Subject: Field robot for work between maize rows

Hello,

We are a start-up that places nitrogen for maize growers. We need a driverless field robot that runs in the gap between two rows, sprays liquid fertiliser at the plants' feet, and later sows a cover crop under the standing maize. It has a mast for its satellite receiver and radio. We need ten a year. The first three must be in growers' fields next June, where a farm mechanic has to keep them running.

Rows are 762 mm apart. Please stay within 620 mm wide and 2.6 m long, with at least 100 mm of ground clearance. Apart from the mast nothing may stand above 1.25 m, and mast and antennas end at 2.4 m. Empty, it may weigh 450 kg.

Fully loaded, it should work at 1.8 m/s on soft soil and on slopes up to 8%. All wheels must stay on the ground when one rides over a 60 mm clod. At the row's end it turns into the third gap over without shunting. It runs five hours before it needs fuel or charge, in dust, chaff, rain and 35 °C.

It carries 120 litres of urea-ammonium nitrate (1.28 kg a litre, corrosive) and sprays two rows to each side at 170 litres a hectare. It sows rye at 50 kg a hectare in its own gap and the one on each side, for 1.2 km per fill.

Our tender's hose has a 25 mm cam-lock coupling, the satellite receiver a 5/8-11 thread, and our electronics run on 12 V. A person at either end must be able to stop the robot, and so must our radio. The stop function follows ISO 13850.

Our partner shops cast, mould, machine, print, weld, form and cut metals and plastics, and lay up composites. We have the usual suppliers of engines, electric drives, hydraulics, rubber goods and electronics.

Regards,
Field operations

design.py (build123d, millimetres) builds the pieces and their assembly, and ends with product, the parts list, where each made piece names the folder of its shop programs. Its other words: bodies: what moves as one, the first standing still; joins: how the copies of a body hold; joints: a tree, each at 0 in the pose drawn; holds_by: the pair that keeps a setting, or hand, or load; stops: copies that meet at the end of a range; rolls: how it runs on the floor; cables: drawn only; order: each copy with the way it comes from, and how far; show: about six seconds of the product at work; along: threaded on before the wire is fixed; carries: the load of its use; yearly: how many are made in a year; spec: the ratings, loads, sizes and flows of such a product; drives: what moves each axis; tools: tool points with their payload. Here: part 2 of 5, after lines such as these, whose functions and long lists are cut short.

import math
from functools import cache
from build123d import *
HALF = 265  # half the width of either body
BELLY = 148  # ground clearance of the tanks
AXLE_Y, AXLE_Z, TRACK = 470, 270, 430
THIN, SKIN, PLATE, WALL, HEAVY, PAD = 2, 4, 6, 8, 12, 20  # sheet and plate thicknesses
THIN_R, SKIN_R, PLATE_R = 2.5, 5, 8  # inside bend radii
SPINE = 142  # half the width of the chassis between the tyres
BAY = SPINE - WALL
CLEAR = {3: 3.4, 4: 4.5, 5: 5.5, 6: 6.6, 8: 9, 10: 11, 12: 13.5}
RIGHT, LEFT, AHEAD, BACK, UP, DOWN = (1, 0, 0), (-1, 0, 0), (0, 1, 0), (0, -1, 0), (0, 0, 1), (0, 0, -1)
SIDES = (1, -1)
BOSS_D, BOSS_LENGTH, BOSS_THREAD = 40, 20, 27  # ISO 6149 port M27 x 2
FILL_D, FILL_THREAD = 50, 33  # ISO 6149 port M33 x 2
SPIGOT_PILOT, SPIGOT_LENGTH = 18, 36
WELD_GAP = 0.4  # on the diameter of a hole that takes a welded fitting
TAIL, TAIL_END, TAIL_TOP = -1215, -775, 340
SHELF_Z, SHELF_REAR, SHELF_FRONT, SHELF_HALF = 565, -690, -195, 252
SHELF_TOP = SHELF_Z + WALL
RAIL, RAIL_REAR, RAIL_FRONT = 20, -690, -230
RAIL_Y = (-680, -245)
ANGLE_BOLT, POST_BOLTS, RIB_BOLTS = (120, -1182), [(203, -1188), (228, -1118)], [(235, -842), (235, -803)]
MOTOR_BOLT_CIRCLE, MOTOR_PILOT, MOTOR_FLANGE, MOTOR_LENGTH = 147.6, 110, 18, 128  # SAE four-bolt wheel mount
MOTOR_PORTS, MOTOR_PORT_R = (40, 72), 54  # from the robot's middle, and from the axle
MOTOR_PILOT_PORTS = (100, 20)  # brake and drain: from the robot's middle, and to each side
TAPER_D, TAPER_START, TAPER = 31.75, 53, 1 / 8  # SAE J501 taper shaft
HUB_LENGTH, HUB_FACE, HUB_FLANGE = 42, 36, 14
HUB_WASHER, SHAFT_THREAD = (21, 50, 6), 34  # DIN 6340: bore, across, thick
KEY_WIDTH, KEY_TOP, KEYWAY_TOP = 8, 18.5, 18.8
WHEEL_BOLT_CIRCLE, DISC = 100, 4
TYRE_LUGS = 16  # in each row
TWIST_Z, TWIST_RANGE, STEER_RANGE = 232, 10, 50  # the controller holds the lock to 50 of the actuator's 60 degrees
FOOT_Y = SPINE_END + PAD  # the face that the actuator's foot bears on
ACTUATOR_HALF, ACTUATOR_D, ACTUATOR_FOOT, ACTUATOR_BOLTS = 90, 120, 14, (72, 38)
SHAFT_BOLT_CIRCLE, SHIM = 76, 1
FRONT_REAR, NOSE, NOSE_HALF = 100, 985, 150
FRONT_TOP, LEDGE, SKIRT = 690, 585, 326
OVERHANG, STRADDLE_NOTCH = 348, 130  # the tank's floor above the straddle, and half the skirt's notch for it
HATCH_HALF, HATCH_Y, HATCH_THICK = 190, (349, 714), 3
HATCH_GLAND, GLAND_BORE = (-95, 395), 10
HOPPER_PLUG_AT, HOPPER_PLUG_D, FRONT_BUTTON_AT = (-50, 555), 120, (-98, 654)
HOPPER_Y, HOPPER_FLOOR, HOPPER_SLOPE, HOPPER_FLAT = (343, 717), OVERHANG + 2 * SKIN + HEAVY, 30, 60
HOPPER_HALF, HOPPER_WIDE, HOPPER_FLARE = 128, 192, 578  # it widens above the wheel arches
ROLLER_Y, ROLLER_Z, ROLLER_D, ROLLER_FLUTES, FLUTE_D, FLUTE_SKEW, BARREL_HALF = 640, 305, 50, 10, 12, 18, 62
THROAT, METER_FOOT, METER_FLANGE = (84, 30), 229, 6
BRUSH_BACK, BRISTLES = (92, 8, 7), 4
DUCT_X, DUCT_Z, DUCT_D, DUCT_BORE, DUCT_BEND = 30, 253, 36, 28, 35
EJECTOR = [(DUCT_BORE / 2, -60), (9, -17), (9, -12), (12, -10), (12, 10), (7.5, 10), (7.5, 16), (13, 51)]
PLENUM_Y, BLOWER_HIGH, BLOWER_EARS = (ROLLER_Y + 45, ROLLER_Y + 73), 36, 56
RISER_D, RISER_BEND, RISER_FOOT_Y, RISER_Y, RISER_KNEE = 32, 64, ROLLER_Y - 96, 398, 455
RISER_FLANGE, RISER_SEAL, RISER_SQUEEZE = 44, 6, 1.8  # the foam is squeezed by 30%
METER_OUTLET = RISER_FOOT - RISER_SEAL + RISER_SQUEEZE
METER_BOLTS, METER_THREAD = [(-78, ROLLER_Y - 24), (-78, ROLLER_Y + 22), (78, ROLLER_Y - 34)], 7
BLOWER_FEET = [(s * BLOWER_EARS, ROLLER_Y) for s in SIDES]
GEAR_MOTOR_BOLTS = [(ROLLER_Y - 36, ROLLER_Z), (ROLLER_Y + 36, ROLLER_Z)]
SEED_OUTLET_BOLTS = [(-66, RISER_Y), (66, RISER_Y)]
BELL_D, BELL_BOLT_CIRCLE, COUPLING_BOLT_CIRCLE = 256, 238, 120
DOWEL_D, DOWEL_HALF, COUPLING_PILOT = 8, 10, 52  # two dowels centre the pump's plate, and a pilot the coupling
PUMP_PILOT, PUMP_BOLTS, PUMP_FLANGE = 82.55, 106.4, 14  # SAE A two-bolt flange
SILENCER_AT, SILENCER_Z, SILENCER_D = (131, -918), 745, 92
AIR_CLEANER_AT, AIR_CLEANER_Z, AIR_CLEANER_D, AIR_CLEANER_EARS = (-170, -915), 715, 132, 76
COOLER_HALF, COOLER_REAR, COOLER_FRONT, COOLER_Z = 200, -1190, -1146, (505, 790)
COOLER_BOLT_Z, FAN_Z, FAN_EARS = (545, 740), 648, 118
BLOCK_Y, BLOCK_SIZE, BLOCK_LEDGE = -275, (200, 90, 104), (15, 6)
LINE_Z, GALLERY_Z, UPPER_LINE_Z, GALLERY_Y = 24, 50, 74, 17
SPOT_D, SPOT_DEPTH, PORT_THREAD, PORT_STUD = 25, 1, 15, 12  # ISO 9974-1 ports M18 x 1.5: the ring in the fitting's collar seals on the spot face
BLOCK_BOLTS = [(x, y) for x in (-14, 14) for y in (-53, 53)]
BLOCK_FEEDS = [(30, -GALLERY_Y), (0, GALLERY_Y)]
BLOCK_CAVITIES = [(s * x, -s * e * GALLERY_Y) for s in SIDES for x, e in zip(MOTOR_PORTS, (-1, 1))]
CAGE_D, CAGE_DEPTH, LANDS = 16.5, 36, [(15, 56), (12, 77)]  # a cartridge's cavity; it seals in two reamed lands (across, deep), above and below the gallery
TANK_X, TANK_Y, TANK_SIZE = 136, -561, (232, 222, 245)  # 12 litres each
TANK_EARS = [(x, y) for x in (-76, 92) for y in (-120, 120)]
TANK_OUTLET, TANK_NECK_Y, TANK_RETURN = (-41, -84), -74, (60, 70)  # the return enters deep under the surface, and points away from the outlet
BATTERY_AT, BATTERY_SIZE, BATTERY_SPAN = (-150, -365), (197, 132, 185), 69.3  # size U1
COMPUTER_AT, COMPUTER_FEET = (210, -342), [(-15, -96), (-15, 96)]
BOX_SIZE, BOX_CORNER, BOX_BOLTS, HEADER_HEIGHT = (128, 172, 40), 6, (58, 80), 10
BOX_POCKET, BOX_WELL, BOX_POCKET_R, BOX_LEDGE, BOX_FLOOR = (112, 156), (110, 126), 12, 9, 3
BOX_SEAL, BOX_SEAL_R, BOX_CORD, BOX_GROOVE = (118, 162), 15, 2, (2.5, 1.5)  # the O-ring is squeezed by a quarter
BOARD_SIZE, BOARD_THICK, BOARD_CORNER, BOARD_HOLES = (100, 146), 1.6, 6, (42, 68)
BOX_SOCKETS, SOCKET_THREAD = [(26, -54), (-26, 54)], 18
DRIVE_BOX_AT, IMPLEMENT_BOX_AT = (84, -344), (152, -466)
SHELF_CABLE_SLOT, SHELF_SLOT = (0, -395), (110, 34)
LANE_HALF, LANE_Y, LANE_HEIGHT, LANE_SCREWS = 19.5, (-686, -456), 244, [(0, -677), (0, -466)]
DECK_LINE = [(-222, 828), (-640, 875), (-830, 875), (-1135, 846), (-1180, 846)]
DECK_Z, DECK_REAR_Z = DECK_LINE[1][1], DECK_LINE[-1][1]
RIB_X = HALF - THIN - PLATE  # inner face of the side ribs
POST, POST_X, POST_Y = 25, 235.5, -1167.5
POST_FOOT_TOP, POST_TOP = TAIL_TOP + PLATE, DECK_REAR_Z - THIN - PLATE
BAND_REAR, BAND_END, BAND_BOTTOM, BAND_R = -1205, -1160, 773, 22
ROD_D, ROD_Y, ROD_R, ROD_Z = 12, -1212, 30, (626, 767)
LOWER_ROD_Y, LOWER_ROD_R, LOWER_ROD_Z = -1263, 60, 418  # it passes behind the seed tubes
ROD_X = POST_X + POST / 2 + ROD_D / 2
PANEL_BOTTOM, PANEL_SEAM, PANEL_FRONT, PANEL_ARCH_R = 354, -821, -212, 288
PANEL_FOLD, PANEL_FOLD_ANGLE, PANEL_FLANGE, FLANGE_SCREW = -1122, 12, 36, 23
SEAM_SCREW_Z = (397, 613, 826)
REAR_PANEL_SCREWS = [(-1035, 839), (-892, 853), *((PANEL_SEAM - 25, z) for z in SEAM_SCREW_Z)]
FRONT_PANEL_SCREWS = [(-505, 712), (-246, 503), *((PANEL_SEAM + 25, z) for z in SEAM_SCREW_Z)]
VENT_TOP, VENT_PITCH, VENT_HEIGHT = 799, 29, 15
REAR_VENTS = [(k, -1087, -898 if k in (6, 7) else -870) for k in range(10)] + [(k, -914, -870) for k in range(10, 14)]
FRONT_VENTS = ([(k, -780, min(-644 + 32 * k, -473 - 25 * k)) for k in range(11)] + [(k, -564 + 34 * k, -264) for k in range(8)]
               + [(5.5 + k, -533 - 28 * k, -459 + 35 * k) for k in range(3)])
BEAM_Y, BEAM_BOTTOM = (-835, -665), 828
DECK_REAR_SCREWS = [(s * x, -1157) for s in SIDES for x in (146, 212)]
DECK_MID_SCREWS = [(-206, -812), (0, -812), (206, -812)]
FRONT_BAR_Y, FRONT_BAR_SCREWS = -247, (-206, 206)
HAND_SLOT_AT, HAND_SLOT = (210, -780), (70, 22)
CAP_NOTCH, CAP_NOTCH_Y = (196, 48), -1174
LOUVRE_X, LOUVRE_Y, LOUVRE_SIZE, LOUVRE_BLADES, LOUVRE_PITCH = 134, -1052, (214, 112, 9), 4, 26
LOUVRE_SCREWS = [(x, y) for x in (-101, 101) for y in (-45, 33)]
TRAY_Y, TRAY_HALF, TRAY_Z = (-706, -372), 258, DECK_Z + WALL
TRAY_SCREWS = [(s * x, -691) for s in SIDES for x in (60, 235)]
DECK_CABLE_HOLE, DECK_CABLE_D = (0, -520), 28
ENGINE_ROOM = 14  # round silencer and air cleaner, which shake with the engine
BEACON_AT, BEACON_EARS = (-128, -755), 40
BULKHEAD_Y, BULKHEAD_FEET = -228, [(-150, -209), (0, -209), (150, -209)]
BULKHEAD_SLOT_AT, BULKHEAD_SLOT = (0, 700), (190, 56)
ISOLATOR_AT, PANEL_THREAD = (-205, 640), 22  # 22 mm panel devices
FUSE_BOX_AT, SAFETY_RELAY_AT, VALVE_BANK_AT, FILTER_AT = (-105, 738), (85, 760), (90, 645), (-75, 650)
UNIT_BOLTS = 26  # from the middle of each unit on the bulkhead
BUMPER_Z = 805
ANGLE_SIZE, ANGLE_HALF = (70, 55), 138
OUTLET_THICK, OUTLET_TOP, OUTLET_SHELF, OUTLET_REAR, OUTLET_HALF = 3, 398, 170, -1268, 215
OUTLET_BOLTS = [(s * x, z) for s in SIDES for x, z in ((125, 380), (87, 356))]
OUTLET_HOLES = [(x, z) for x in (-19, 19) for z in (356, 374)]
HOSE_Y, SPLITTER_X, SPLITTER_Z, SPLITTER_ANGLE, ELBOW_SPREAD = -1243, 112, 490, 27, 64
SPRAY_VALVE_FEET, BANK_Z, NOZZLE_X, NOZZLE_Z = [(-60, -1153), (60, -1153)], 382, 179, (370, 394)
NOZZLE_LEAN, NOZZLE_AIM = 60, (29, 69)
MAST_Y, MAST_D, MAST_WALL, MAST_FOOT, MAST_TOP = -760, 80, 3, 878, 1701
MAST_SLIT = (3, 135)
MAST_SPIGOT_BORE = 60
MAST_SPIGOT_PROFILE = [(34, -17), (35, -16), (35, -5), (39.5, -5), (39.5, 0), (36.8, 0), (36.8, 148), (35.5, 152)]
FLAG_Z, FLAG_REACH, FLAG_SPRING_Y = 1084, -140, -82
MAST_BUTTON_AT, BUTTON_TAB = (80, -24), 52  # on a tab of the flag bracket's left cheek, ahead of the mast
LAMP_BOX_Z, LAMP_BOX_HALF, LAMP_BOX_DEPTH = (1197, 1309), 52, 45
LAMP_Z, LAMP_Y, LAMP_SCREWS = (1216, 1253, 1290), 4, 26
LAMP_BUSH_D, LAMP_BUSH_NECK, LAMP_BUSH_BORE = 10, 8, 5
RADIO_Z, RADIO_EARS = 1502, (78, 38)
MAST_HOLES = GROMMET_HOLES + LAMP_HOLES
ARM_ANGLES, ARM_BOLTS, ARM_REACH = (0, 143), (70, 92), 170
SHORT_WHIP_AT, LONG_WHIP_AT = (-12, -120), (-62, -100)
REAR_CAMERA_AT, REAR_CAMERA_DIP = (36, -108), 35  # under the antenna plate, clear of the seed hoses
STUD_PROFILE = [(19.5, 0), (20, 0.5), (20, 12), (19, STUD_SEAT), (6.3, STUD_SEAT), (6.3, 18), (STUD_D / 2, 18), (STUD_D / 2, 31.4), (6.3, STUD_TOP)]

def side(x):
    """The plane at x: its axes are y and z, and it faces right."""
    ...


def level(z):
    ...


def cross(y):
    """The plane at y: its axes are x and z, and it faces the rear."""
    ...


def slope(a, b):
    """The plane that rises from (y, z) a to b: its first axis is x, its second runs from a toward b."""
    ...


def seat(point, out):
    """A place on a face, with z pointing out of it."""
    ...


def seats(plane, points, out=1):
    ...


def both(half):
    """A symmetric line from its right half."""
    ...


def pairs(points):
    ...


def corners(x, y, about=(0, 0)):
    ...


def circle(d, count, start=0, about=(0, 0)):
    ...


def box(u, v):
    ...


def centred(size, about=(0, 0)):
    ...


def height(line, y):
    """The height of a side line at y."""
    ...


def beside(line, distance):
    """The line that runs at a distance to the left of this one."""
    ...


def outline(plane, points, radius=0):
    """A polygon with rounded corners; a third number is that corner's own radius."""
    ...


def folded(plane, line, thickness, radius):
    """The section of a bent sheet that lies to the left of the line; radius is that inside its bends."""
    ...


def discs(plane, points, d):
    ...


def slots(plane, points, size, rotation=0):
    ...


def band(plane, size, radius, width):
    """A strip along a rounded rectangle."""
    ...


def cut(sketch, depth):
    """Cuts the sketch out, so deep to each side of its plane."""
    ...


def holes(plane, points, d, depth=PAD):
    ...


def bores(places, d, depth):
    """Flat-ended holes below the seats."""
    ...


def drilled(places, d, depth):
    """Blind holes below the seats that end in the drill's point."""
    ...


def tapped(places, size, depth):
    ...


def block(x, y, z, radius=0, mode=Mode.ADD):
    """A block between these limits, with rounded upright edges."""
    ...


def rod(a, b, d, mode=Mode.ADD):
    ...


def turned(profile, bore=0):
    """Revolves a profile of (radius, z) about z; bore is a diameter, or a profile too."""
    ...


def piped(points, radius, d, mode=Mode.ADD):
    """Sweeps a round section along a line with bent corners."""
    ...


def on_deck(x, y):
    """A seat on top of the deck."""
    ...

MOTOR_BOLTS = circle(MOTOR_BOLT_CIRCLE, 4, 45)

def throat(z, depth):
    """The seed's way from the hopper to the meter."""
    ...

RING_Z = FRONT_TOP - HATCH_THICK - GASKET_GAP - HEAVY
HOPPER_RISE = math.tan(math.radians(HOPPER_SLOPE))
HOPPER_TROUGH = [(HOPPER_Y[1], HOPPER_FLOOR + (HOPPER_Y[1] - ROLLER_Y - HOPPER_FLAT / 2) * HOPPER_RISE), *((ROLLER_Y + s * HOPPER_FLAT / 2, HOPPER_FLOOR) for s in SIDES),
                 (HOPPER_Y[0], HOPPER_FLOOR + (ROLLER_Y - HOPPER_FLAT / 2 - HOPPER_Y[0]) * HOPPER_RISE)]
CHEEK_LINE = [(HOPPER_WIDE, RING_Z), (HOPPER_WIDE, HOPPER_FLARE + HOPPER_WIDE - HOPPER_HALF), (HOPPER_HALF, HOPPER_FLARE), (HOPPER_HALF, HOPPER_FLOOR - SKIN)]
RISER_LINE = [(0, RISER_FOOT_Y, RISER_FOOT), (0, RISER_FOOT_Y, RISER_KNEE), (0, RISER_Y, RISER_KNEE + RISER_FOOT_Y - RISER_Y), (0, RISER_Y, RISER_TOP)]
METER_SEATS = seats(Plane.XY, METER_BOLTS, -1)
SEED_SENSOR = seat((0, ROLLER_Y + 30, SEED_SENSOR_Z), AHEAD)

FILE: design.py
def make_hopper():
    """Welded into the front tank. It holds 27 litres, for 15 minutes or 1.6 km of row, and is filled through the plug in the hatch."""
    top, bend, flare, foot = CHEEK_LINE
    incline = slope(HOPPER_TROUGH[3], HOPPER_TROUGH[2])
    crossing = (RISER_FOOT_Y - HOPPER_Y[0]) / math.cos(math.radians(HOPPER_SLOPE)) + SKIN / 2 * HOPPER_RISE
    slot = (RISER_D / math.cos(math.radians(HOPPER_SLOPE)) + SKIN * HOPPER_RISE + WELD_GAP, RISER_D + WELD_GAP)
    with BuildPart() as hopper:
        extrude(folded(Plane.YZ, [(HOPPER_Y[1], RING_Z), *HOPPER_TROUGH, (HOPPER_Y[0], RING_Z)], SKIN, SKIN_R), amount=HOPPER_WIDE, both=True)
        extrude(outline(Plane.XZ, both([(foot[0], 0), (*flare, SKIN_R + SKIN), (*bend, SKIN_R), (top[0], FRONT_TOP)])), amount=-NOSE, mode=Mode.INTERSECT)
        throat(HOPPER_FLOOR, SKIN)
        cut(slots(incline, pairs([(DUCT_X, crossing)]), slot, 90), SKIN)
    return hopper.part


def make_hopper_cheek():
    with BuildPart() as cheek:
        extrude(folded(Plane.XZ, CHEEK_LINE, SKIN, SKIN_R), amount=(HOPPER_Y[1] - HOPPER_Y[0]) / 2 + SKIN, both=True)
    return cheek.part


def make_seeder_pad():
    """Lifts the hopper off the bay's roof, so that the liquid passes under it; its blind threads carry the meter."""
    with BuildPart() as pad:
        block((-88, 88), (ROLLER_Y - 44, ROLLER_Y + 32), (0, HEAVY), 8)
        throat(0, HEAVY)
        tapped(METER_SEATS, 5, METER_THREAD)
    return pad.part


def make_seed_riser():
    """Leads the blown seed from the meter up through tank and hopper to the hatch."""
    with BuildPart() as riser:
        piped(RISER_LINE, RISER_BEND, RISER_D)
        piped(RISER_LINE, RISER_BEND, DUCT_BORE, Mode.SUBTRACT)
    return riser.part


def make_meter_housing():
    """Air comes from the blower through two ejectors, takes up what the roller drops, and goes on to the risers."""
    y, z, half = ROLLER_Y, ROLLER_Z, THROAT[0] / 2
    ducts = [[(s * DUCT_X, y + 50, DUCT_Z), (s * DUCT_X, RISER_FOOT_Y, DUCT_Z), (s * DUCT_X, RISER_FOOT_Y, METER_OUTLET)] for s in SIDES]
    chute = [(1.5, z), (1.5, z - 26), (DUCT_X - 8, DUCT_Z + 4), (DUCT_X + 8, DUCT_Z + 4), (half, z - 26), (half, z)]
    brush = y - THROAT[1] / 2
    with BuildPart() as housing:
        block((-BARREL_HALF, BARREL_HALF), (y - 40, y + 30), (METER_FOOT, OVERHANG))
        block((-86, 86), (y - 42, y + 30), (OVERHANG - METER_FLANGE, OVERHANG), 6)
        extrude(slots(side(BARREL_HALF), [(y, z)], (88, 20)), amount=-16)
        block((-54, 54), PLENUM_Y, (METER_FOOT - BLOWER_HIGH, DUCT_Z + 26))
        for duct in ducts:
            piped(duct, DUCT_BEND, DUCT_D)
        extrude(discs(level(METER_OUTLET), pairs([(DUCT_X, RISER_FOOT_Y)]), RISER_FLANGE), amount=-SKIN)
        for s, duct in zip(SIDES, ducts):
            axis = Plane((s * DUCT_X, y, DUCT_Z))
            piped([(s * DUCT_X, y + EJECTOR[0][1], DUCT_Z), *duct[1:]], DUCT_BEND, DUCT_BORE, Mode.SUBTRACT)
            revolve(outline(axis, [(0, EJECTOR[0][1]), *EJECTOR, (0, EJECTOR[-1][1])]), Axis(axis.origin, AHEAD), mode=Mode.SUBTRACT)
            cut(outline(cross(y), [(s * u, v) for u, v in chute]), 9)
        block((-50, 50), (PLENUM_Y[0] + SKIN, PLENUM_Y[1] - SKIN), (METER_FOOT - BLOWER_HIGH + SKIN, DUCT_Z + 22), mode=Mode.SUBTRACT)
        block((-26, 26), (PLENUM_Y[0], PLENUM_Y[0] + WALL), (METER_FOOT - 30, METER_FOOT - SKIN), mode=Mode.SUBTRACT)
        rod((12 - BARREL_HALF, y, z), (BARREL_HALF, y, z), ROLLER_D + 1, Mode.SUBTRACT)
        rod((-BARREL_HALF, y, z), (0, y, z), 14.5, Mode.SUBTRACT)
        block((-half, half), (brush - BRUSH_BACK[1], y + THROAT[1] / 2), (z, OVERHANG), mode=Mode.SUBTRACT)
        # Behind the brush the wall stands off by more than a grain's length, so no rigid edge meets the full flutes.
        cut(outline(Plane.YZ, [(y, z + 34), (y - 26, z + 34), (y - 34, z + 20), (y - 34, z - 16), (y - 9, z - 36), (y, z - 36)]), half)
        block((-BRUSH_BACK[0] / 2 - 0.3, BRUSH_BACK[0] / 2 + 0.3), (brush - BRUSH_BACK[1] - 0.3, brush + 0.3), (OVERHANG - BRUSH_BACK[2] - 0.2, OVERHANG), mode=Mode.SUBTRACT)
        holes(level(OVERHANG), METER_BOLTS, CLEAR[5], METER_FLANGE)
        bores(seats(level(METER_FOOT), BLOWER_FEET, -1) + seats(side(BARREL_HALF), GEAR_MOTOR_BOLTS), 3.3, 14)
        bores([SEED_SENSOR], 11.2, 16)
    return housing.part


def make_seed_roller():
    """It meters 45 cm3 a turn: at 40 rpm that is 50 kg of rye a hectare, over three rows at 1.8 m/s. The flutes are skewed, and pass the brush bit by bit."""
    end, start = 2 * BARREL_HALF - 1, BARREL_HALF - THROAT[0] / 2
    with BuildPart() as roller:
        turned([(6.2, 0), (7, 1), (7, 12.5), (ROLLER_D / 2, 12.5), (ROLLER_D / 2, end)])
        for a, b in zip(circle(ROLLER_D, ROLLER_FLUTES, -FLUTE_SKEW / 2), circle(ROLLER_D, ROLLER_FLUTES, FLUTE_SKEW / 2)):
            rod((*a, start + 1), (*b, start + THROAT[0] - 1), FLUTE_D, Mode.SUBTRACT)
        with BuildSketch(level(end)):  # takes the gear motor's 8 mm D shaft
            Circle(4.1)
            Polygon(*box((3.1, 5), (-5, 5)), align=None, mode=Mode.SUBTRACT)
        extrude(amount=-20, mode=Mode.SUBTRACT)
    return roller.part


SEED_HOSE_BORE, SEED_OUTLET_END = 32, (-75, 52)  # the end lies behind the riser and above the hatch


def make_seed_outlet():
    """Two elbows on the hatch, for hoses of 32 mm bore."""
    lines = [[(s * DUCT_X, 0, 0), (s * DUCT_X, 0, 32), (s * DUCT_X, *SEED_OUTLET_END)] for s in SIDES]
    with BuildPart() as outlet:
        extrude(slots(Plane.XY, [(0, 0)], (150, 48)), amount=5)
        for line in lines:
            piped(line, 32, SEED_HOSE_BORE)
        for line in lines:
            piped(line, 32, DUCT_BORE, Mode.SUBTRACT)
        holes(Plane.XY, [(x, 0) for x, _ in SEED_OUTLET_BOLTS], CLEAR[4])
    return outlet.part


# ======================================================================== Pump plate, valve block and what stands on the shelf
BELL_BOLTS = circle(BELL_BOLT_CIRCLE, 6, 0)
BELL_DOWELS = circle(BELL_BOLT_CIRCLE, 2, 90)
PUMP_PLATE_BORE = PUMP_PILOT + 0.03
DOWEL_HOLES, DOWEL_DRILL, DOWEL_SEAT = seats(level(PAD), BELL_DOWELS), (7.8, 14), (DOWEL_D + 0.03, 12)


def make_pump_plate():
    with BuildPart() as plate:
        extrude(discs(Plane.XY, [(0, 0)], BELL_D), amount=PAD)
        holes(Plane.XY, [(0, 0)], PUMP_PLATE_BORE)
        holes(Plane.XY, BELL_BOLTS, CLEAR[8])
        holes(Plane.XY, circle(PUMP_BOLTS, 2), 10)
        drilled(DOWEL_HOLES, *DOWEL_DRILL)
        bores(DOWEL_HOLES, *DOWEL_SEAT)
    return plate.part


# Two cross galleries lead to the pump. On each side a divider sends half of the front gallery's oil down to the rear motor's line and half up to
# the front motor's; a line straight through joins the other ports of both motors, and reaches the rear gallery by a limiter.
LINE_X = sorted(s * x for s in SIDES for x in MOTOR_PORTS)
DIVIDED = [x for x, y in BLOCK_CAVITIES if y > 0]
FRONT_LINE_Z = [UPPER_LINE_Z if x in DIVIDED else LINE_Z for x in LINE_X]
REAR_PORTS = seats(cross(-BLOCK_SIZE[1] / 2), [(x, LINE_Z) for x in LINE_X])
FRONT_PORTS = seats(cross(BLOCK_SIZE[1] / 2), list(zip(LINE_X, FRONT_LINE_Z)), -1)
LINE_PORTS = REAR_PORTS + FRONT_PORTS
GALLERY_PORTS = [seat((s * BLOCK_SIZE[0] / 2, e * GALLERY_Y, GALLERY_Z), (s, 0, 0)) for s in SIDES for e in SIDES]
FEED_PORTS = [Pos(*p, BLOCK_SIZE[2]) for p in BLOCK_FEEDS]
DIVIDER_PORTS, LIMITER_PORTS = ([Pos(x, y, BLOCK_SIZE[2]) for x, y in BLOCK_CAVITIES if e * y > 0] for e in SIDES)
CAVITY_PORTS = DIVIDER_PORTS + LIMITER_PORTS
BLOCK_PORTS = LINE_PORTS + GALLERY_PORTS + FEED_PORTS + CAVITY_PORTS
# Drillings as (ports, size, depth); through lines and galleries are drilled from both ends.
DRILLINGS = [(REAR_PORTS, 10, BLOCK_SIZE[1] / 2 + GALLERY_Y), (FRONT_PORTS, 10, BLOCK_SIZE[1] / 2 - GALLERY_Y + 1), (GALLERY_PORTS, 13, BLOCK_SIZE[0] / 2 + 1),
             (FEED_PORTS, 10, BLOCK_SIZE[2] - GALLERY_Z), (CAVITY_PORTS, CAGE_D, CAGE_DEPTH)]
LAND_DRILLS = [(14.5, LANDS[0][1] + 1), (11.7, BLOCK_SIZE[2] - LINE_Z)]


def make_valve_block():
    with BuildPart() as manifold:
        extrude(outline(Plane.XY, centred(BLOCK_SIZE[:2])), amount=BLOCK_SIZE[2])
        extrude(outline(Plane.XY, centred((BLOCK_SIZE[0], BLOCK_SIZE[1] + 2 * BLOCK_LEDGE[0]))), amount=BLOCK_LEDGE[1])
        tapped(BLOCK_PORTS, 18, PORT_THREAD)
        bores(BLOCK_PORTS, SPOT_D, SPOT_DEPTH)
        for drill, land in zip(LAND_DRILLS, LANDS):
            drilled(CAVITY_PORTS, *drill)
            bores(CAVITY_PORTS, *land)
        for places, d, depth in DRILLINGS[::-1]:
            for place in places:
                drilled([place], d, depth)
        holes(Plane.XY, BLOCK_BOLTS, CLEAR[6])
    return manifold.part


TANKS = [Pos(s * TANK_X, TANK_Y, SHELF_TOP) for s in SIDES]  # oil on the right, fuel on the left
TANK_SCREWS = [(s * TANK_X + x, TANK_Y + y) for s in SIDES for x, y in TANK_EARS]
BATTERY_RODS = [(BATTERY_AT[0], BATTERY_AT[1] + s * BATTERY_SPAN) for s in SIDES]
COMPUTER_SCREWS = [(COMPUTER_AT[0] + x, COMPUTER_AT[1] + y) for x, y in COMPUTER_FEET]
SHELF_SCREWS = pairs([(BAY - RAIL / 2, y) for y in RAIL_Y])


def make_shelf():
    with BuildPart() as shelf:
        block((-SHELF_HALF, SHELF_HALF), (SHELF_REAR, SHELF_FRONT), (0, WALL), 10)
        holes(Plane.XY, SHELF_SCREWS, CLEAR[6])
        holes(Plane.XY, TANK_SCREWS + COMPUTER_SCREWS + LANE_SCREWS, 5)
        holes(Plane.XY, BATTERY_RODS + BULKHEAD_FEET, 6)
        holes(Plane.XY, corners(*BOX_BOLTS, DRIVE_BOX_AT), 4)
        holes(Plane.XY, [(TANK_OUTLET[0] - TANK_X, TANK_Y + TANK_OUTLET[1])], 40)
        cut(slots(Plane.XY, [SHELF_CABLE_SLOT], SHELF_SLOT, 90), WALL)
        cut(outline(Plane.XY, box((-113, 113), (-664, -478)), 12), WALL)  # room for the pump to shake, and for the oil tank's outlet
        for s in SIDES:
            cut(outline(Plane.XY, centred((70, 130), (s * 200, -540)), 15), WALL)
    return shelf.part


def make_cable_duct():
    """Lines the lane between the tanks; each lead is tied to it through the slots."""
    with BuildPart() as duct:
        block((-LANE_HALF, LANE_HALF), LANE_Y, (0, LANE_HEIGHT))
        block((THIN - LANE_HALF, LANE_HALF - THIN), LANE_Y, (SKIN, LANE_HEIGHT), mode=Mode.SUBTRACT)
        cut(slots(Plane.YZ, [(y, z) for y in (-679, -463) for z in range(75, LANE_HEIGHT, 20)], (8, 3), 90), LANE_HALF)
        holes(Plane.XY, LANE_SCREWS, CLEAR[5])
    return duct.part


def make_tank_base():
    with BuildPart() as base:
        extrude(outline(Plane.XY, centred(TANK_SIZE[:2]), THIN_R + THIN), amount=THIN)
        extrude(slots(Plane.XY, [(x, 0) for x in {x for x, _ in TANK_EARS}], (TANK_SIZE[1] + 36, 22), 90), amount=THIN)
        holes(Plane.XY, TANK_EARS, CLEAR[5])
        holes(Plane.XY, [TANK_OUTLET], SPIGOT_PILOT + WELD_GAP)
    return base.part


def make_tank_wrapper():
    w, d = TANK_SIZE[0] / 2, TANK_SIZE[1] / 2
    with BuildPart() as wrapper:
        extrude(folded(level(THIN), [(w, -d), (w, d), (-w, d)], THIN, THIN_R), amount=TANK_SIZE[2] - 2 * THIN)
    return wrapper.part


def make_tank_end():
    w, d = TANK_SIZE[0] / 2, TANK_SIZE[1] / 2
    with BuildPart() as end:
        extrude(folded(level(THIN), [(-w, d - THIN), (-w, -d), (w - THIN, -d)], THIN, THIN_R), amount=TANK_SIZE[2] - 2 * THIN)
        holes(cross(-d), [TANK_RETURN], SPIGOT_PILOT + WELD_GAP)
    return end.part


def make_tank_lid():
    with BuildPart() as lid:
        extrude(outline(Plane.XY, centred(TANK_SIZE[:2]), THIN_R + THIN), amount=THIN)
        holes(Plane.XY, [(0, TANK_NECK_Y)], BOSS_D + WELD_GAP)
    return lid.part


def make_battery_bar():
    """Its ends hook over the battery, which stands between the two rods."""
    with BuildPart() as bar:
        x = BATTERY_SIZE[0] / 2 + 0.3 + SKIN
        extrude(folded(Plane.XZ, both([(x, SKIN), (x, -24)])[::-1], SKIN, SKIN_R), amount=15, both=True)
        extrude(slots(Plane.XY, [(0, 0)], (2 * BATTERY_SPAN + 22, 24), 90), amount=SKIN)
        holes(Plane.XY, [(0, s * BATTERY_SPAN) for s in SIDES], CLEAR[6])
    return bar.part


BOARD_THREAD = 5.3


def make_controller_box():
    with BuildPart() as case:
        extrude(outline(Plane.XY, centred(BOX_SIZE[:2]), BOX_CORNER), amount=BOX_SIZE[2])
        extrude(outline(level(BOX_LEDGE), centred(BOX_POCKET), BOX_POCKET_R), amount=BOX_SIZE[2], mode=Mode.SUBTRACT)
        extrude(outline(level(BOX_FLOOR), centred(BOX_WELL), BOX_POCKET_R), amount=BOX_SIZE[2], mode=Mode.SUBTRACT)
        extrude(band(level(BOX_SIZE[2]), BOX_SEAL, BOX_SEAL_R, BOX_GROOVE[0]), amount=-BOX_GROOVE[1], mode=Mode.SUBTRACT)
        holes(Plane.XY, corners(*BOX_BOLTS), CLEAR[4], BOX_SIZE[2])
        tapped(seats(level(BOX_LEDGE), corners(*BOARD_HOLES)), 3, BOARD_THREAD)
    return case.part


def make_box_lid():
    with BuildPart() as lid:
        extrude(outline(Plane.XY, centred(BOX_SIZE[:2]), BOX_CORNER), amount=SKIN)
        holes(Plane.XY, corners(*BOX_BOLTS), CLEAR[4])
        holes(Plane.XY, BOX_SOCKETS, SOCKET_THREAD)
    return lid.part


def make_controller_board():
    with BuildPart() as board:
        extrude(outline(Plane.XY, centred(BOARD_SIZE), BOARD_CORNER), amount=BOARD_THICK)
        holes(Plane.XY, corners(*BOARD_HOLES), 3.2)
    return board.part


# ======================================================================== Hood frame
POST_CORNER, POST_ACCESS = 4, 11
FOLD_WAY = Vector(-math.sin(math.radians(PANEL_FOLD_ANGLE)), -math.cos(math.radians(PANEL_FOLD_ANGLE)))
FOLD_OUT = Vector(-FOLD_WAY.Y, FOLD_WAY.X)


def on_flange(along, under=0):
    """A point of the right rear panel's folded edge: so far from the fold, so far under its face."""
    p = Vector(HALF, PANEL_FOLD) + FOLD_WAY * along - FOLD_OUT * under
    return p.X, p.Y


def make_guard_post():
    with BuildPart() as post:
        extrude(outline(level(POST_FOOT_TOP), centred((POST, POST)), POST_CORNER), amount=POST_TOP - POST_FOOT_TOP)
        cut(outline(level(POST_FOOT_TOP), centred((POST - 2 * THIN,) * 2), POST_CORNER - THIN), POST_TOP)
        holes(Plane.YZ, [(0, z) for z in COOLER_BOLT_Z], CLEAR[6])
        bores(seats(side(POST / 2), [(0, z) for z in COOLER_BOLT_Z]), POST_ACCESS, THIN)  # lets the screw's head through to the inner wall
    return post.part


def make_post_foot():
    with BuildPart() as foot:
        extrude(outline(Plane.XY, [(189, -1203), (237, -1203), (254, -1172), (254, -1104), (213, -1104), (189, -1170)], 5), amount=PLATE / 2, both=True)
        holes(Plane.XY, POST_BOLTS, CLEAR[8])
        holes(Plane.XY, [(POST_X, POST_Y)], 7)  # drains the post
    return foot.part


def make_crown_plate():
    with BuildPart() as plate:
        extrude(outline(Plane.XY, both([(254, BAND_REAR - 4, 28), (254, -1125), (RIB_X, -1118), (RIB_X, -1098), (225, -1098, 5), (205, -1132, 15)])), amount=PLATE)
        cut(slots(Plane.XY, [(0, CAP_NOTCH_Y)], CAP_NOTCH), PLATE)
        holes(Plane.XY, DECK_REAR_SCREWS, 6)
    return plate.part


def make_guard_band():
    with BuildPart() as band:
        x = POST_X + POST / 2 + THIN
        extrude(folded(level(BAND_BOTTOM), both([(x, BAND_REAR), (x, BAND_END)]), THIN, BAND_R), amount=POST_TOP - BAND_BOTTOM)
        holes(cross(BAND_REAR), [(0, BUMPER_Z)], PANEL_THREAD + 0.5, THIN)
    return band.part


ROD_LINE, LOWER_ROD_LINE = ([(*p, 0) for p in both([(ROD_X, y), (ROD_X, BAND_END + 2)])] for y in (ROD_Y, LOWER_ROD_Y))


def make_guard_rod():
    with BuildPart() as guard:
        piped(ROD_LINE, ROD_R, ROD_D)
    return guard.part


def make_lower_rod():
    with BuildPart() as guard:
        piped(LOWER_ROD_LINE, LOWER_ROD_R, ROD_D)
    return guard.part


LUG_SEAT, LUG_THREAD = seat((*on_flange(FLANGE_SCREW, THIN), 0), FOLD_OUT), 10


def make_panel_lug():
    rear = POST_Y + POST / 2
    along = (rear - on_flange(0, THIN)[1]) / FOLD_WAY.Y
    with BuildPart() as lug:
        extrude(outline(Plane.XY, [(228, rear), on_flange(along, THIN), on_flange(11, THIN), (228, rear + 22)]), amount=HEAVY / 2, both=True)
        tapped([LUG_SEAT], 6, LUG_THREAD)
    return lug.part

def make_side_rib():
    """Top rail, middle post and front post in one; its arm hides behind the panel's band, and battery or computer slide out ahead of it."""
    under = beside(DECK_LINE, THIN)
    with BuildPart() as rib:
        extrude(outline(Plane.YZ, [(-1118, 820), (-1118, height(under, -1118)), under[2], under[1], (under[0][0], under[0][1], 4), (under[0][0], 485, 6), (-256, 485, 6),
                                   (-256, 807, 8), (-628, 841, 8), (-484, 714, 10), (-505, 692, 10), (-650, 820, 10), (-780, 820, 10), (-780, POST_FOOT_TOP),
                                   (-862, POST_FOOT_TOP), (-862, 820, 10)]), amount=PLATE)
        cut(slots(Plane.YZ, [(PANEL_SEAM, 505), (PANEL_SEAM, 715)], (170, 44), 90), PLATE)
        holes(Plane.YZ, REAR_PANEL_SCREWS + FRONT_PANEL_SCREWS, 6)
    return rib.part


def make_rib_foot():
    with BuildPart() as foot:
        block((221, HALF - THIN), (-862, -780), (-PLATE / 2, PLATE / 2), 3)
        holes(Plane.XY, RIB_BOLTS, CLEAR[8])
    return foot.part


BEACON_SCREWS = [(BEACON_AT[0], BEACON_AT[1] + s * BEACON_EARS) for s in SIDES]


def make_mast_beam():
    top = DECK_Z - THIN
    with BuildPart() as beam:
        extrude(folded(Plane.YZ, [(BEAM_Y[1], BEAM_BOTTOM), (BEAM_Y[1], top), (BEAM_Y[0], top), (BEAM_Y[0], BEAM_BOTTOM)], PLATE, PLATE_R), amount=RIB_X, both=True)
        holes(level(top), [(0, MAST_Y)], 2 * MAST_SPIGOT_PROFILE[1][0] + WELD_GAP)
        cut(slots(level(top), [HAND_SLOT_AT], HAND_SLOT), PLATE)
        holes(level(top), DECK_MID_SCREWS + TRAY_SCREWS, 6, PLATE)
        holes(level(top), BEACON_SCREWS, 5, PLATE)
    return beam.part


def make_mast_spigot():
    with BuildPart() as spigot:
        turned(MAST_SPIGOT_PROFILE, MAST_SPIGOT_BORE)
    return spigot.part


def make_front_bar():
    with BuildPart() as bar:
        block((-RIB_X, RIB_X), (-14, 14), (-PLATE, 0))
        holes(Plane.XY, [(x, 0) for x in FRONT_BAR_SCREWS], 6)
    return bar.part


def unit_bolts(at):
    return [(at[0] + s * UNIT_BOLTS, at[1]) for s in SIDES]


def make_bulkhead():
    with BuildPart() as bulkhead:
        extrude(folded(Plane.YZ, [(BULKHEAD_Y, 824), (BULKHEAD_Y, SHELF_TOP), (SHELF_FRONT - 3, SHELF_TOP)], THIN, THIN_R), amount=RIB_X, both=True)
        holes(level(SHELF_TOP), BULKHEAD_FEET, CLEAR[6], THIN)
        face = cross(BULKHEAD_Y)
        holes(face, [ISOLATOR_AT], PANEL_THREAD + 0.5, THIN)
        holes(face, [p for at in (FUSE_BOX_AT, SAFETY_RELAY_AT, VALVE_BANK_AT, FILTER_AT) for p in unit_bolts(at)], CLEAR[6], THIN)
        cut(slots(face, [BULKHEAD_SLOT_AT], BULKHEAD_SLOT, 90), THIN)
    return bulkhead.part


# ======================================================================== Covers
def vents(plane, rows):
    with BuildSketch(plane) as sketch:
        for row, rear, front in rows:
            with Locations(((rear + front) / 2, VENT_TOP - row * VENT_PITCH)):
                RectangleRounded(front - rear, VENT_HEIGHT, 3)
    return sketch.sketch


@cache
def make_right_rear_panel():
    with BuildPart() as panel:
        extrude(folded(level(PANEL_BOTTOM), [on_flange(PANEL_FLANGE), on_flange(0), (HALF, PANEL_SEAM - 1)], THIN, THIN_R), amount=DECK_Z - PANEL_BOTTOM)
        cut(outline(side(HALF), [*DECK_LINE[2:], (DECK_LINE[-1][0], DECK_Z)]), PAD)
        cut(vents(side(HALF), REAR_VENTS), THIN)
        holes(side(HALF), REAR_PANEL_SCREWS, CLEAR[6], THIN)
        bores([seat((*on_flange(FLANGE_SCREW, -1), z), FOLD_OUT) for z in SEAM_SCREW_Z], CLEAR[6], 2 * THIN)
    return panel.part


def make_left_rear_panel():
    with BuildPart() as panel:
        mirror(make_right_rear_panel(), about=Plane.YZ)
    return panel.part


def make_front_panel():
    with BuildPart() as panel:
        extrude(outline(Plane.YZ, [(PANEL_SEAM + 1, PANEL_BOTTOM, 3), (-300, PANEL_BOTTOM), (PANEL_FRONT, 445, 5), (PANEL_FRONT, 802, 5),
                                   (-236, height(DECK_LINE, -236), 5), (*DECK_LINE[1], 200), (PANEL_SEAM + 1, DECK_Z, 3)]), amount=THIN)
        holes(Plane.YZ, [(-AXLE_Y, AXLE_Z)], 2 * PANEL_ARCH_R)
        cut(vents(Plane.YZ, FRONT_VENTS), THIN)
        holes(Plane.YZ, FRONT_PANEL_SCREWS, CLEAR[6])
    return panel.part


LOUVRES = [on_deck(s * LOUVRE_X, LOUVRE_Y) for s in SIDES]
NECKS = [(s * TANK_X, TANK_Y + TANK_NECK_Y) for s in SIDES]


def make_deck():
    edge = HALF - THIN - 0.5
    with BuildPart() as deck:
        extrude(folded(Plane.YZ, DECK_LINE, THIN, THIN_R), amount=edge, both=True)
        for s in SIDES:
            cut(outline(level(DECK_REAR_Z), [(s * 250, DECK_LINE[-1][0]), (s * HALF, DECK_LINE[-1][0]), (s * HALF, PANEL_FOLD + 4), (s * edge, PANEL_FOLD + 4)]), WALL)
        cut(slots(level(DECK_REAR_Z), [(0, CAP_NOTCH_Y)], CAP_NOTCH), WALL)
        for at in LOUVRES:
            cut(outline(Plane(at), centred((LOUVRE_SIZE[0] - 22, LOUVRE_SIZE[1] - 10)), 5), WALL)
            holes(Plane(at), LOUVRE_SCREWS, 3.2, WALL)
        for points, d in (([SILENCER_AT], SILENCER_D + 2 * ENGINE_ROOM), ([AIR_CLEANER_AT], AIR_CLEANER_D + 2 * ENGINE_ROOM), ([(0, MAST_Y)], MAST_D + 4), (NECKS, BOSS_D + 8),
                          ([DECK_CABLE_HOLE], DECK_CABLE_D), (BEACON_SCREWS, CLEAR[5]),
                          (DECK_REAR_SCREWS + DECK_MID_SCREWS + TRAY_SCREWS + [(x, FRONT_BAR_Y) for x in FRONT_BAR_SCREWS], CLEAR[6])):
            bores([on_deck(*p) * Pos(0, 0, 5) for p in points], d, 15)
        cut(slots(level(DECK_Z), [HAND_SLOT_AT], HAND_SLOT), WALL)
    return deck.part


def make_louvre():
    width, length, high = LOUVRE_SIZE
    with BuildPart() as louvre:
        extrude(outline(Plane.XY, centred((width, length)), 4), amount=1.6)
        for k in range(LOUVRE_BLADES):
            y = (k - LOUVRE_BLADES / 2) * LOUVRE_PITCH + 2
            extrude(outline(Plane.YZ, [(y, 1), (y + 24, 1), (y + 22, 3), (y + 9, high, 6), (y, high)]), amount=width / 2 - 1, both=True)
            cut(outline(Plane.YZ, [(y - 1, -1), (y + 21, -1), (y + 8, high - 1.8, 5), (y - 1, high - 1.8)]), width / 2 - 11)
        bores(seats(Plane.XY, LOUVRE_SCREWS, -1), 2.3, 8)
    return louvre.part


def make_tray_bar():
    with BuildPart() as bar:
        block((4 - TRAY_HALF, TRAY_HALF - 4), (TRAY_Y[0] + 2, TRAY_Y[0] + 34), (0, WALL), 4)
        holes(Plane.XY, TRAY_SCREWS, CLEAR[6])
    return bar.part


def make_tray():
    with BuildPart() as tray:
        block((-TRAY_HALF, TRAY_HALF), TRAY_Y, (0, SKIN), 10)
        holes(Plane.XY, TRAY_SCREWS, CLEAR[6])
        holes(Plane.XY, NECKS, BOSS_D + 8)
        holes(Plane.XY, [DECK_CABLE_HOLE], DECK_CABLE_D)
        holes(Plane.XY, corners(*BOX_BOLTS, IMPLEMENT_BOX_AT), 4)
    return tray.part


def make_beacon_guard():
    with BuildPart() as guard:
        extrude(folded(Plane.XZ, [(-38, 0), (54, 0), (54, 92)], SKIN, SKIN_R), amount=47, both=True)
        holes(Plane.XY, [(0, s * BEACON_EARS) for s in SIDES], CLEAR[5])
    return guard.part


def make_screen_frame():
    x, y = COOLER_HALF + THIN, COOLER_REAR - 1 - THIN
    with BuildPart() as frame:
        extrude(folded(level(COOLER_Z[0]), both([(x, y), (x, -1155)]), THIN, THIN_R), amount=COOLER_Z[1] - COOLER_Z[0])
        cut(outline(cross(y), box((14 - COOLER_HALF, COOLER_HALF - 14), (COOLER_Z[0] + 16, COOLER_Z[1] - 14)), 2), THIN)
        holes(Plane.YZ, [(POST_Y, z) for z in COOLER_BOLT_Z], CLEAR[6], HALF)
    return frame.part


# ======================================================================== Tail
def make_tail_angle():
    with BuildPart() as angle:
        w, h = ANGLE_SIZE
        extrude(outline(Plane.YZ, [(0, 0), (w, 0), (w, WALL), (WALL, WALL), (WALL, h), (0, h)]), amount=ANGLE_HALF, both=True)
        holes(Plane.XZ, [(x, z - TAIL_TOP) for x, z in OUTLET_BOLTS], 6, WALL)
        holes(Plane.XY, [(x, y - TAIL) for x, y in pairs([ANGLE_BOLT])], CLEAR[8], WALL)
        holes(Plane.XY, [(x, y - TAIL) for x, y in SPRAY_VALVE_FEET], 6, WALL)
    return angle.part


ELBOW_X = [s * SPLITTER_X + e * ELBOW_SPREAD for s in SIDES for e in SIDES]


def make_outlet_plate():
    face, under = TAIL - OUTLET_THICK, OUTLET_SHELF
    with BuildPart() as plate:
        extrude(folded(Plane.YZ, [(face, OUTLET_TOP), (face, under), (OUTLET_REAR, under), (OUTLET_REAR, BELLY - 2)], OUTLET_THICK, 4), amount=OUTLET_HALF, both=True)
        for s in SIDES:
            cut(outline(cross(face), [(s * 134, OUTLET_TOP), (s * OUTLET_HALF, under + 12), (s * OUTLET_HALF, OUTLET_TOP)]), SKIN)
            cut(outline(cross(face), [(s * 24, under + 16, 6), (s * 178, under + 16, 6), (s * 85, 338, 11)]), SKIN)
        cut(outline(cross(face), [(-66, 338, 5), (0, 190, 10), (66, 338, 5)]), SKIN)
        holes(cross(face), OUTLET_BOLTS, CLEAR[6], SKIN)
        holes(cross(face), OUTLET_HOLES, 9, SKIN)
        holes(level(under), [(x, HOSE_Y) for x in ELBOW_X], CLEAR[5], SKIN)
    return plate.part


# ======================================================================== Mast
def round_mast(angle, z):
    """A seat on the mast's tube, at an angle from the rear toward the right."""
    out = Vector(math.sin(math.radians(angle)), -math.cos(math.radians(angle)))
    return seat(out * MAST_D / 2 + Vector(0, 0, z), out)


def make_mast_tube():
    with BuildPart() as tube:
        turned([(MAST_D / 2, MAST_FOOT), (MAST_D / 2, MAST_TOP)], MAST_D - 2 * MAST_WALL)
        extrude(slots(Plane.XZ, [(0, MAST_FOOT)], (2 * MAST_SLIT[1], MAST_SLIT[0]), 90), amount=MAST_D, mode=Mode.SUBTRACT)
        for angle, z, d in MAST_HOLES:
            bores([round_mast(angle, z)], d, WALL)
    return tube.part


def make_flag_cheek():
    with BuildPart() as cheek:
        extrude(outline(Plane.YZ, [(12, -64, 4), (12, 36, 4), (-25, 36, 10), (-85, 10, 20), (FLAG_REACH, 10, 4), (FLAG_REACH, -24, 4), (-70, -28, 60), (-30, -64, 6)]), amount=SKIN)
    return cheek.part


def make_button_cheek():
    with BuildPart() as cheek:
        add(make_flag_cheek())
        extrude(slots(Plane.YZ, [(MAST_BUTTON_AT[0] / 2, MAST_BUTTON_AT[1])], (MAST_BUTTON_AT[0] + BUTTON_TAB, BUTTON_TAB)), amount=SKIN)
        holes(Plane.YZ, [MAST_BUTTON_AT], PANEL_THREAD + 0.5)
    return cheek.part


def make_flag_shelf():
    with BuildPart() as shelf:
        block((-MAST_D / 2, MAST_D / 2), (FLAG_REACH, -20), (0, WALL))
        holes(Plane.XY, [(0, 0)], MAST_D + WELD_GAP)
        holes(Plane.XY, [(0, FLAG_SPRING_Y)], 8)
        holes(Plane.XY, [(0, FLAG_REACH + 24)], 22)
    return shelf.part


def make_lamp_plate():
    with BuildPart() as plate:
        extrude(slots(Plane.XY, [(0, 0)], (184, 102)), amount=SKIN)
        holes(Plane.XY, [(0, 0)], MAST_D + WELD_GAP)
    return plate.part


LAMP_SCREW_AT = [(LAMP_Y + s * LAMP_SCREWS, z) for z in LAMP_Z for s in SIDES]


def make_lamp_box():
    with BuildPart() as case:
        extrude(folded(level(LAMP_BOX_Z[0]), both([(LAMP_BOX_HALF, -LAMP_BOX_DEPTH), (LAMP_BOX_HALF, LAMP_BOX_DEPTH - SKIN)]), SKIN, SKIN_R), amount=LAMP_BOX_Z[1] - LAMP_BOX_Z[0])
        holes(Plane.YZ, LAMP_SCREW_AT, 3, LAMP_BOX_HALF)
        holes(Plane.YZ, [(0, z) for z in LAMP_Z], LAMP_BUSH_D + 0.4, LAMP_BOX_HALF)
    return case.part


def make_lamp_box_front():
    with BuildPart() as front:
        extrude(outline(Plane.XZ, box((-LAMP_BOX_HALF, LAMP_BOX_HALF), LAMP_BOX_Z)), amount=SKIN)
    return front.part


def make_radio_plate():
    with BuildPart() as plate:
        extrude(outline(Plane.XZ, centred((2 * RADIO_EARS[0] + 20, 2 * RADIO_EARS[1] + 28)), 4), amount=PLATE)
        cut(slots(Plane.XZ, pairs([(RADIO_EARS[0], 0)]), (90, 2 * RADIO_EARS[1] - 28)), PLATE)
        holes(Plane.XZ, corners(*RADIO_EARS), 5)
    return plate.part


ARM_SCREWS = [circle(2 * r, 1, angle)[0] for angle in ARM_ANGLES for r in ARM_BOLTS]


def make_antenna_plate():
    with BuildPart() as plate:
        extrude(discs(Plane.XY, [(0, 0)], 206), amount=WALL)
        extrude(outline(Plane.XY, [(-98, 0), (-84, -138, 25), (50, -138, 25), (98, 0)]), amount=WALL)
        holes(Plane.XY, ARM_SCREWS, 5)
        holes(Plane.XY, [SHORT_WHIP_AT, LONG_WHIP_AT, REAR_CAMERA_AT], 8)
    return plate.part


def make_antenna_arm():
    with BuildPart() as arm:
        block((ARM_BOLTS[0] - 10, ARM_REACH + 20), (-14, 14), (0, WALL), 8)
        holes(Plane.XY, [(r, 0) for r in ARM_BOLTS], CLEAR[5])
        holes(Plane.XY, [(ARM_REACH, 0)], 8)
    return arm.part


def make_antenna_stud():
    with BuildPart() as stud:
        turned(STUD_PROFILE)
    return stud.part


# ======================================================================== Bought: fasteners
HEADS = {"ISO4762": {3: 5.5, 4: 7, 5: 8.5, 6: 10, 8: 13, 10: 16, 12: 18}, "ISO7380": {3: 5.7, 4: 7.6, 5: 9.5, 6: 10.5},
         "ISO4017": {6: (10, 4), 8: (13, 5.3), 10: (16, 6.4), 12: (18, 7.5)}, "TAPPING": {2.9: (5.6, 2.4), 4.2: (8, 3.5)}}


def hexagon(flats, z0, z1, mode=Mode.ADD):
    extrude(outline(level(z0), circle(flats / math.cos(math.radians(30)), 6)), amount=z1 - z0, mode=mode)


@cache
def make_screw(name):
    standard, size = name.split()
    d, length = (float(n) for n in size.lstrip("M").split("x"))
    shank = [(0.4 * d, -length), (d / 2, 0.1 * d - length), (d / 2, 0)]
    with BuildPart() as screw:
        if standard == "ISO4762":
            r = HEADS[standard][d] / 2
            turned(shank + [(r, 0), (r, 0.9 * d), (r - 0.1 * d, d)])
            hexagon(0.8 * d, 0.45 * d, d, Mode.SUBTRACT)
        elif standard == "ISO7380":
            r = HEADS[standard][d] / 2
            turned(shank + [(r, 0), (r, 0.1 * d), (0.8 * r, 0.38 * d, 0.5 * d), (0.45 * r, 0.55 * d)])
            hexagon(0.62 * d, 0.2 * d, d, Mode.SUBTRACT)
        elif standard == "ISO4017":
            turned(shank)
            hexagon(HEADS[standard][d][0], 0, HEADS[standard][d][1])
        elif standard == "ROD":
            turned(shank)
        else:
            head, high = HEADS[standard][d]
            turned([(0.1 * d, -length), (d / 2, 0.8 * d - length), (d / 2, 0), (head / 2, 0), (head / 2, 0.55 * high), (0.33 * head, high)])
    return screw.part


def make_nut(d, flats, high):
    with BuildPart() as nut:
        hexagon(flats, 0, high)
        holes(Plane.XY, [(0, 0)], d, high)
    return nut.part


def make_lock_nut(d, flats, high, top):
    with BuildPart() as nut:
        hexagon(flats, 0, high)
        turned([(0.47 * flats, high), (0.4 * flats, top)])
        holes(Plane.XY, [(0, 0)], d, top)
    return nut.part


def make_revolved(profile, bore=0):
    """A plain round unit."""
    with BuildPart() as unit:
        turned(profile, bore)
    return unit.part


def make_fitting(thread, length, flats, high, tail):
    """A threaded fitting: its thread points down, its hexagon stands on z = 0."""
    with BuildPart() as fitting:
        turned([(thread / 2 - 0.7, -length), (thread / 2, 0.7 - length), (thread / 2, 0)])
        hexagon(flats, 0, high)
        if tail:
            turned([(tail[0][0], high)] + tail)
    return fitting.part


def make_gland():
    with BuildPart() as gland:
        turned([(8, -8), (8, 0), (7.6, 0), (7.6, 5.5), (10.6, 5.5), (10.6, 19), (10, 20.1), (7.6, 25)], GLAND_BORE)
        hexagon(19, 0, 3.5)
        holes(Plane.XY, [(0, 0)], GLAND_BORE)
    return gland.part


def make_port_fitting(high, tail):
    """An ISO 9974-2 stud M18 x 1.5: its collar holds the sealing ring, and stands on z = 0."""
    with BuildPart() as fitting:
        turned([(8.3, -PORT_STUD), (9, 0.7 - PORT_STUD), (9, 0), (11.95, 0), (11.95, 2.5)])
        hexagon(24, 2.5, high)
        if tail:
            turned([(tail[0][0], high)] + tail)
    return fitting.part


def make_cartridge(tail):
    (upper, step), (lower, nose) = ((d / 2 - 0.03, SPOT_DEPTH + 3 - depth) for d, depth in LANDS)
    with BuildPart() as valve:
        add(make_port_fitting(11, tail))
        turned([(lower - 0.6, nose), (lower, nose + 1), (lower, step), (upper - 0.6, step), (upper, step + 1), (upper, -PORT_STUD)])
    return valve.part


def make_hose_elbow():
    """Its outlet points along x."""
    with BuildPart() as elbow:
        add(make_port_fitting(7, [(9, 28)]))
        rod((0, 0, 19), (26, 0, 19), 16)
    return elbow.part


def make_fill_coupling():
    """A 25 mm cam-lock adaptor (A-A-59326)."""
    with BuildPart() as coupling:
        add(make_fitting(FILL_THREAD, 16, 41, 8, [(18.3, 18), (15.5, 24, 6), (18.3, 30), (18.3, 36), (17, 38)]))
        holes(Plane.XY, [(0, 0)], 25, 40)
    return coupling.part


def make_fill_cap():
    with BuildPart() as cap:
        turned([(23, 12), (23, 42), (20, 45)])
        for s in SIDES:
            extrude(outline(Plane.XZ, [(s * x, z) for x, z in ((21, 18), (32, 18), (32, 56), (27, 56), (26, 32), (21, 32))], 2), amount=5, both=True)  # cam lever
        bores([seat((0, 0, 12), DOWN)], 36.6, 26)
    return cap.part


def make_hopper_plug():
    r = HOPPER_PLUG_D / 2
    with BuildPart() as plug:
        turned([(r - 1, -7), (r + 0.6, -HATCH_THICK), (r, -HATCH_THICK), (r, 0), (r + 4, 0), (r + 3, 3)])
        extrude(outline(Plane.YZ, both([(52, 2), (44, 28, 8)])), amount=7, both=True)  # handle
        cut(outline(Plane.YZ, both([(42, 3), (37, 21, 5)])), 7)
    return plug.part


def make_brush():
    """y points forward to the throat, z up from the roller's axis."""
    length, width, high = BRUSH_BACK
    y, top = -(THROAT[1] + width) / 2, OVERHANG - ROLLER_Z - 0.2
    with BuildPart() as brush:
        block((-length / 2, length / 2), (y - width / 2, y + width / 2), (top - high, top))
        block((0.5 - THROAT[0] / 2, THROAT[0] / 2 - 0.5), (y - BRISTLES / 2, y + BRISTLES / 2), (10, top - high))
        rod((-length, 0, 0), (length, 0, 0), ROLLER_D + 0.6, Mode.SUBTRACT)
    return brush.part


def make_rear_camera():
    """z points down from its plate, and it looks toward x."""
    look = Vector(RIGHT).rotate(Axis.Y, -REAR_CAMERA_DIP)
    with BuildPart() as camera:
        add(make_fitting(8, 8, 13, 4, [(5, 22)]))
        rod(Vector(0, 0, 24) - look * 16, Vector(0, 0, 24) + look * 18, 24)
        bores([seat(Vector(0, 0, 24) + look * 18, look)], 18, 2)
    return camera.part


def make_nozzle():
    """Its ball is set so that the jet leans toward x."""
    with BuildPart() as nozzle:
        add(make_fitting(12, 10, 14, 6, [(4, 12)]))
        turned([(6, 8, 5), (6, 20, 5)])
        rod((0, 0, 14), Vector(0, 0, 14) + Vector(UP).rotate(Axis.Y, NOZZLE_LEAN) * 14, 6)
    return nozzle.part


def make_elbow(length, flats, rise, d, reach):
    """An M18 elbow whose outlet points along x."""
    with BuildPart() as elbow:
        add(make_fitting(18, length, flats, 4, [(d / 2 + 1, rise + d / 2 + 1)]))
        rod((0, 0, rise), (reach, 0, rise), d)
    return elbow.part


# ======================================================================== Bought: running gear
def make_wheel_motor():
    """z points out along the axle from the mounting face; the ports face x."""
    with BuildPart() as motor:
        turned([(46, -MOTOR_LENGTH), (49, 3 - MOTOR_LENGTH), (49, -30), (53, -28), (53, -9), (MOTOR_PILOT / 2, -8), (MOTOR_PILOT / 2, 0), (41, 0), (41, 44), (36, 50)])
        extrude(outline(Plane.XY, centred((134, 134)), 15), amount=MOTOR_FLANGE)
        holes(Plane.XY, MOTOR_BOLTS, CLEAR[12])
        for x in MOTOR_PORTS:
            rod((30, 0, x - SPINE), (MOTOR_PORT_R - 1, 0, x - SPINE), 22)
        for s in SIDES:
            rod((30, s * MOTOR_PILOT_PORTS[1], MOTOR_PILOT_PORTS[0] - SPINE), (48, s * MOTOR_PILOT_PORTS[1], MOTOR_PILOT_PORTS[0] - SPINE), 12)
        bores([Pos(0, 0, 50)], 35.1, 100)
    return motor.part


def make_motor_shaft():
    end = TAPER_START + HUB_LENGTH - 1
    with BuildPart() as shaft:
        small = (TAPER_D - (end - TAPER_START) * TAPER) / 2
        turned([(17.5, -49.9), (17.5, 51), (TAPER_D / 2, 51), (TAPER_D / 2, TAPER_START), (small, end), (10, end), (10, end + SHAFT_THREAD - 1), (9, end + SHAFT_THREAD)])
        block((0, KEY_TOP), (0.02 - KEY_WIDTH / 2, KEY_WIDTH / 2 - 0.02), (TAPER_START + 5, end - 4))
    return shaft.part


DISC_Z = SPINE + TAPER_START + HUB_FACE - TRACK / 2  # the disc's inner face, from the wheel's middle


def make_rim():
    bed = [(170, 50), (152, 50, 2), (152, 34, 4), (138, 26, 6), (138, -26, 6), (152, -34, 4), (152, -50, 2), (170, -50)]
    back = [(170, -53), (149, -53, 5), (149, -36, 4), (135, -28, 6), (135, 28, 6), (149, 36, 4), (149, 53, 5), (170, 53)]
    with BuildPart() as rim:
        revolve(outline(Plane.XZ, bed + back), Axis.Z)
        revolve(outline(Plane.XZ, [(30, DISC_Z), (105, DISC_Z, 8), (120, DISC_Z - 12, 8), (136, DISC_Z - 12), (136, DISC_Z - 8), (121, DISC_Z - 8, 6), (106, DISC_Z + DISC, 10), (30, DISC_Z + DISC)]), Axis.Z)
        holes(level(DISC_Z), circle(WHEEL_BOLT_CIRCLE, 4, 45), CLEAR[12], WALL)
        holes(level(DISC_Z), circle(176, 4), 8, WALL)
        rod((136, 0, 20), (118, 0, 44), 9)  # valve
    return rim.part


def make_tyre():
    """A 5-12 tyre with two staggered rows of lugs, which meet in a V."""
    lug = [(-44, -5), (-24, -7), (16, 30), (40, 66), (15, 66), (-4, 35)]
    wall = [(152, 50), (171, 50), (182, 61, 20), (251, 59, 36)]
    inside = [(152, 38), (172, 40, 20), (190, 51, 20), (240, 49, 27)]
    with BuildPart() as tyre:
        lugs = [outline(Plane.YZ.rotated((0, 0, 180 * k / TYRE_LUGS)).offset(215), [(u, v * (-1) ** k) for u, v in lug]).face() for k in range(2 * TYRE_LUGS)]
        extrude(lugs, amount=60)
        revolve(outline(Plane.XZ, [(226, -62.5), (260, -62.5, 3), (AXLE_Z, -20, 90), (AXLE_Z, 20, 90), (260, 62.5, 3), (226, 62.5), (226, 52), (243, 38), (243, -38), (226, -52)]), Axis.Z, mode=Mode.INTERSECT)
        revolve(outline(Plane.XZ, wall + [(r, -z, *more) for r, z, *more in wall[::-1] + inside] + inside[::-1]), Axis.Z)
    return tyre.part


ACTUATOR_PORTS = [(60, -32, TWIST_Z + z) for z in (12, -12)]
SHAFT_SEATS = [place for s in SIDES for place in seats(level(s * ACTUATOR_HALF), circle(SHAFT_BOLT_CIRCLE, 4, 45), s)]


def make_steering_actuator():
    with BuildPart() as housing:
        r, end = ACTUATOR_D / 2, ACTUATOR_HALF - 8
        turned([(r - 2, -end), (r, 2 - end), (r, -62), (r - 3, -60), (r - 3, 60), (r, 62), (r, end - 2), (r - 2, end)])
        extrude(outline(cross(FOOT_Y), centred((176, 112)), 14), amount=-ACTUATOR_FOOT)
        block((-44, 44), (FOOT_Y + 2, -30), (-56, 56))
        holes(cross(FOOT_Y), corners(*ACTUATOR_BOLTS), CLEAR[12])
        extrude(outline(Plane.XY, [(40, -44), (60, -44), (60, -10), (40, -10)], 2), amount=26, both=True)  # load-holding valves
        holes(Plane.XY, [(0, 0)], 80, ACTUATOR_HALF)
        bores([seat((0, 0, s * end), (0, 0, s)) for s in SIDES], 98, 18)
    return housing.part


def make_actuator_shaft():
    with BuildPart() as shaft:
        end = ACTUATOR_HALF
        half = [(39.95, end - 25.9), (48.95, end - 25.9), (48.95, end - 7.9), (52, end - 7.9), (52, end - 1), (51, end)]
        turned([(r, -z) for r, z in half[::-1]] + half)
        bores(SHAFT_SEATS, 12, 22)
    return shaft.part
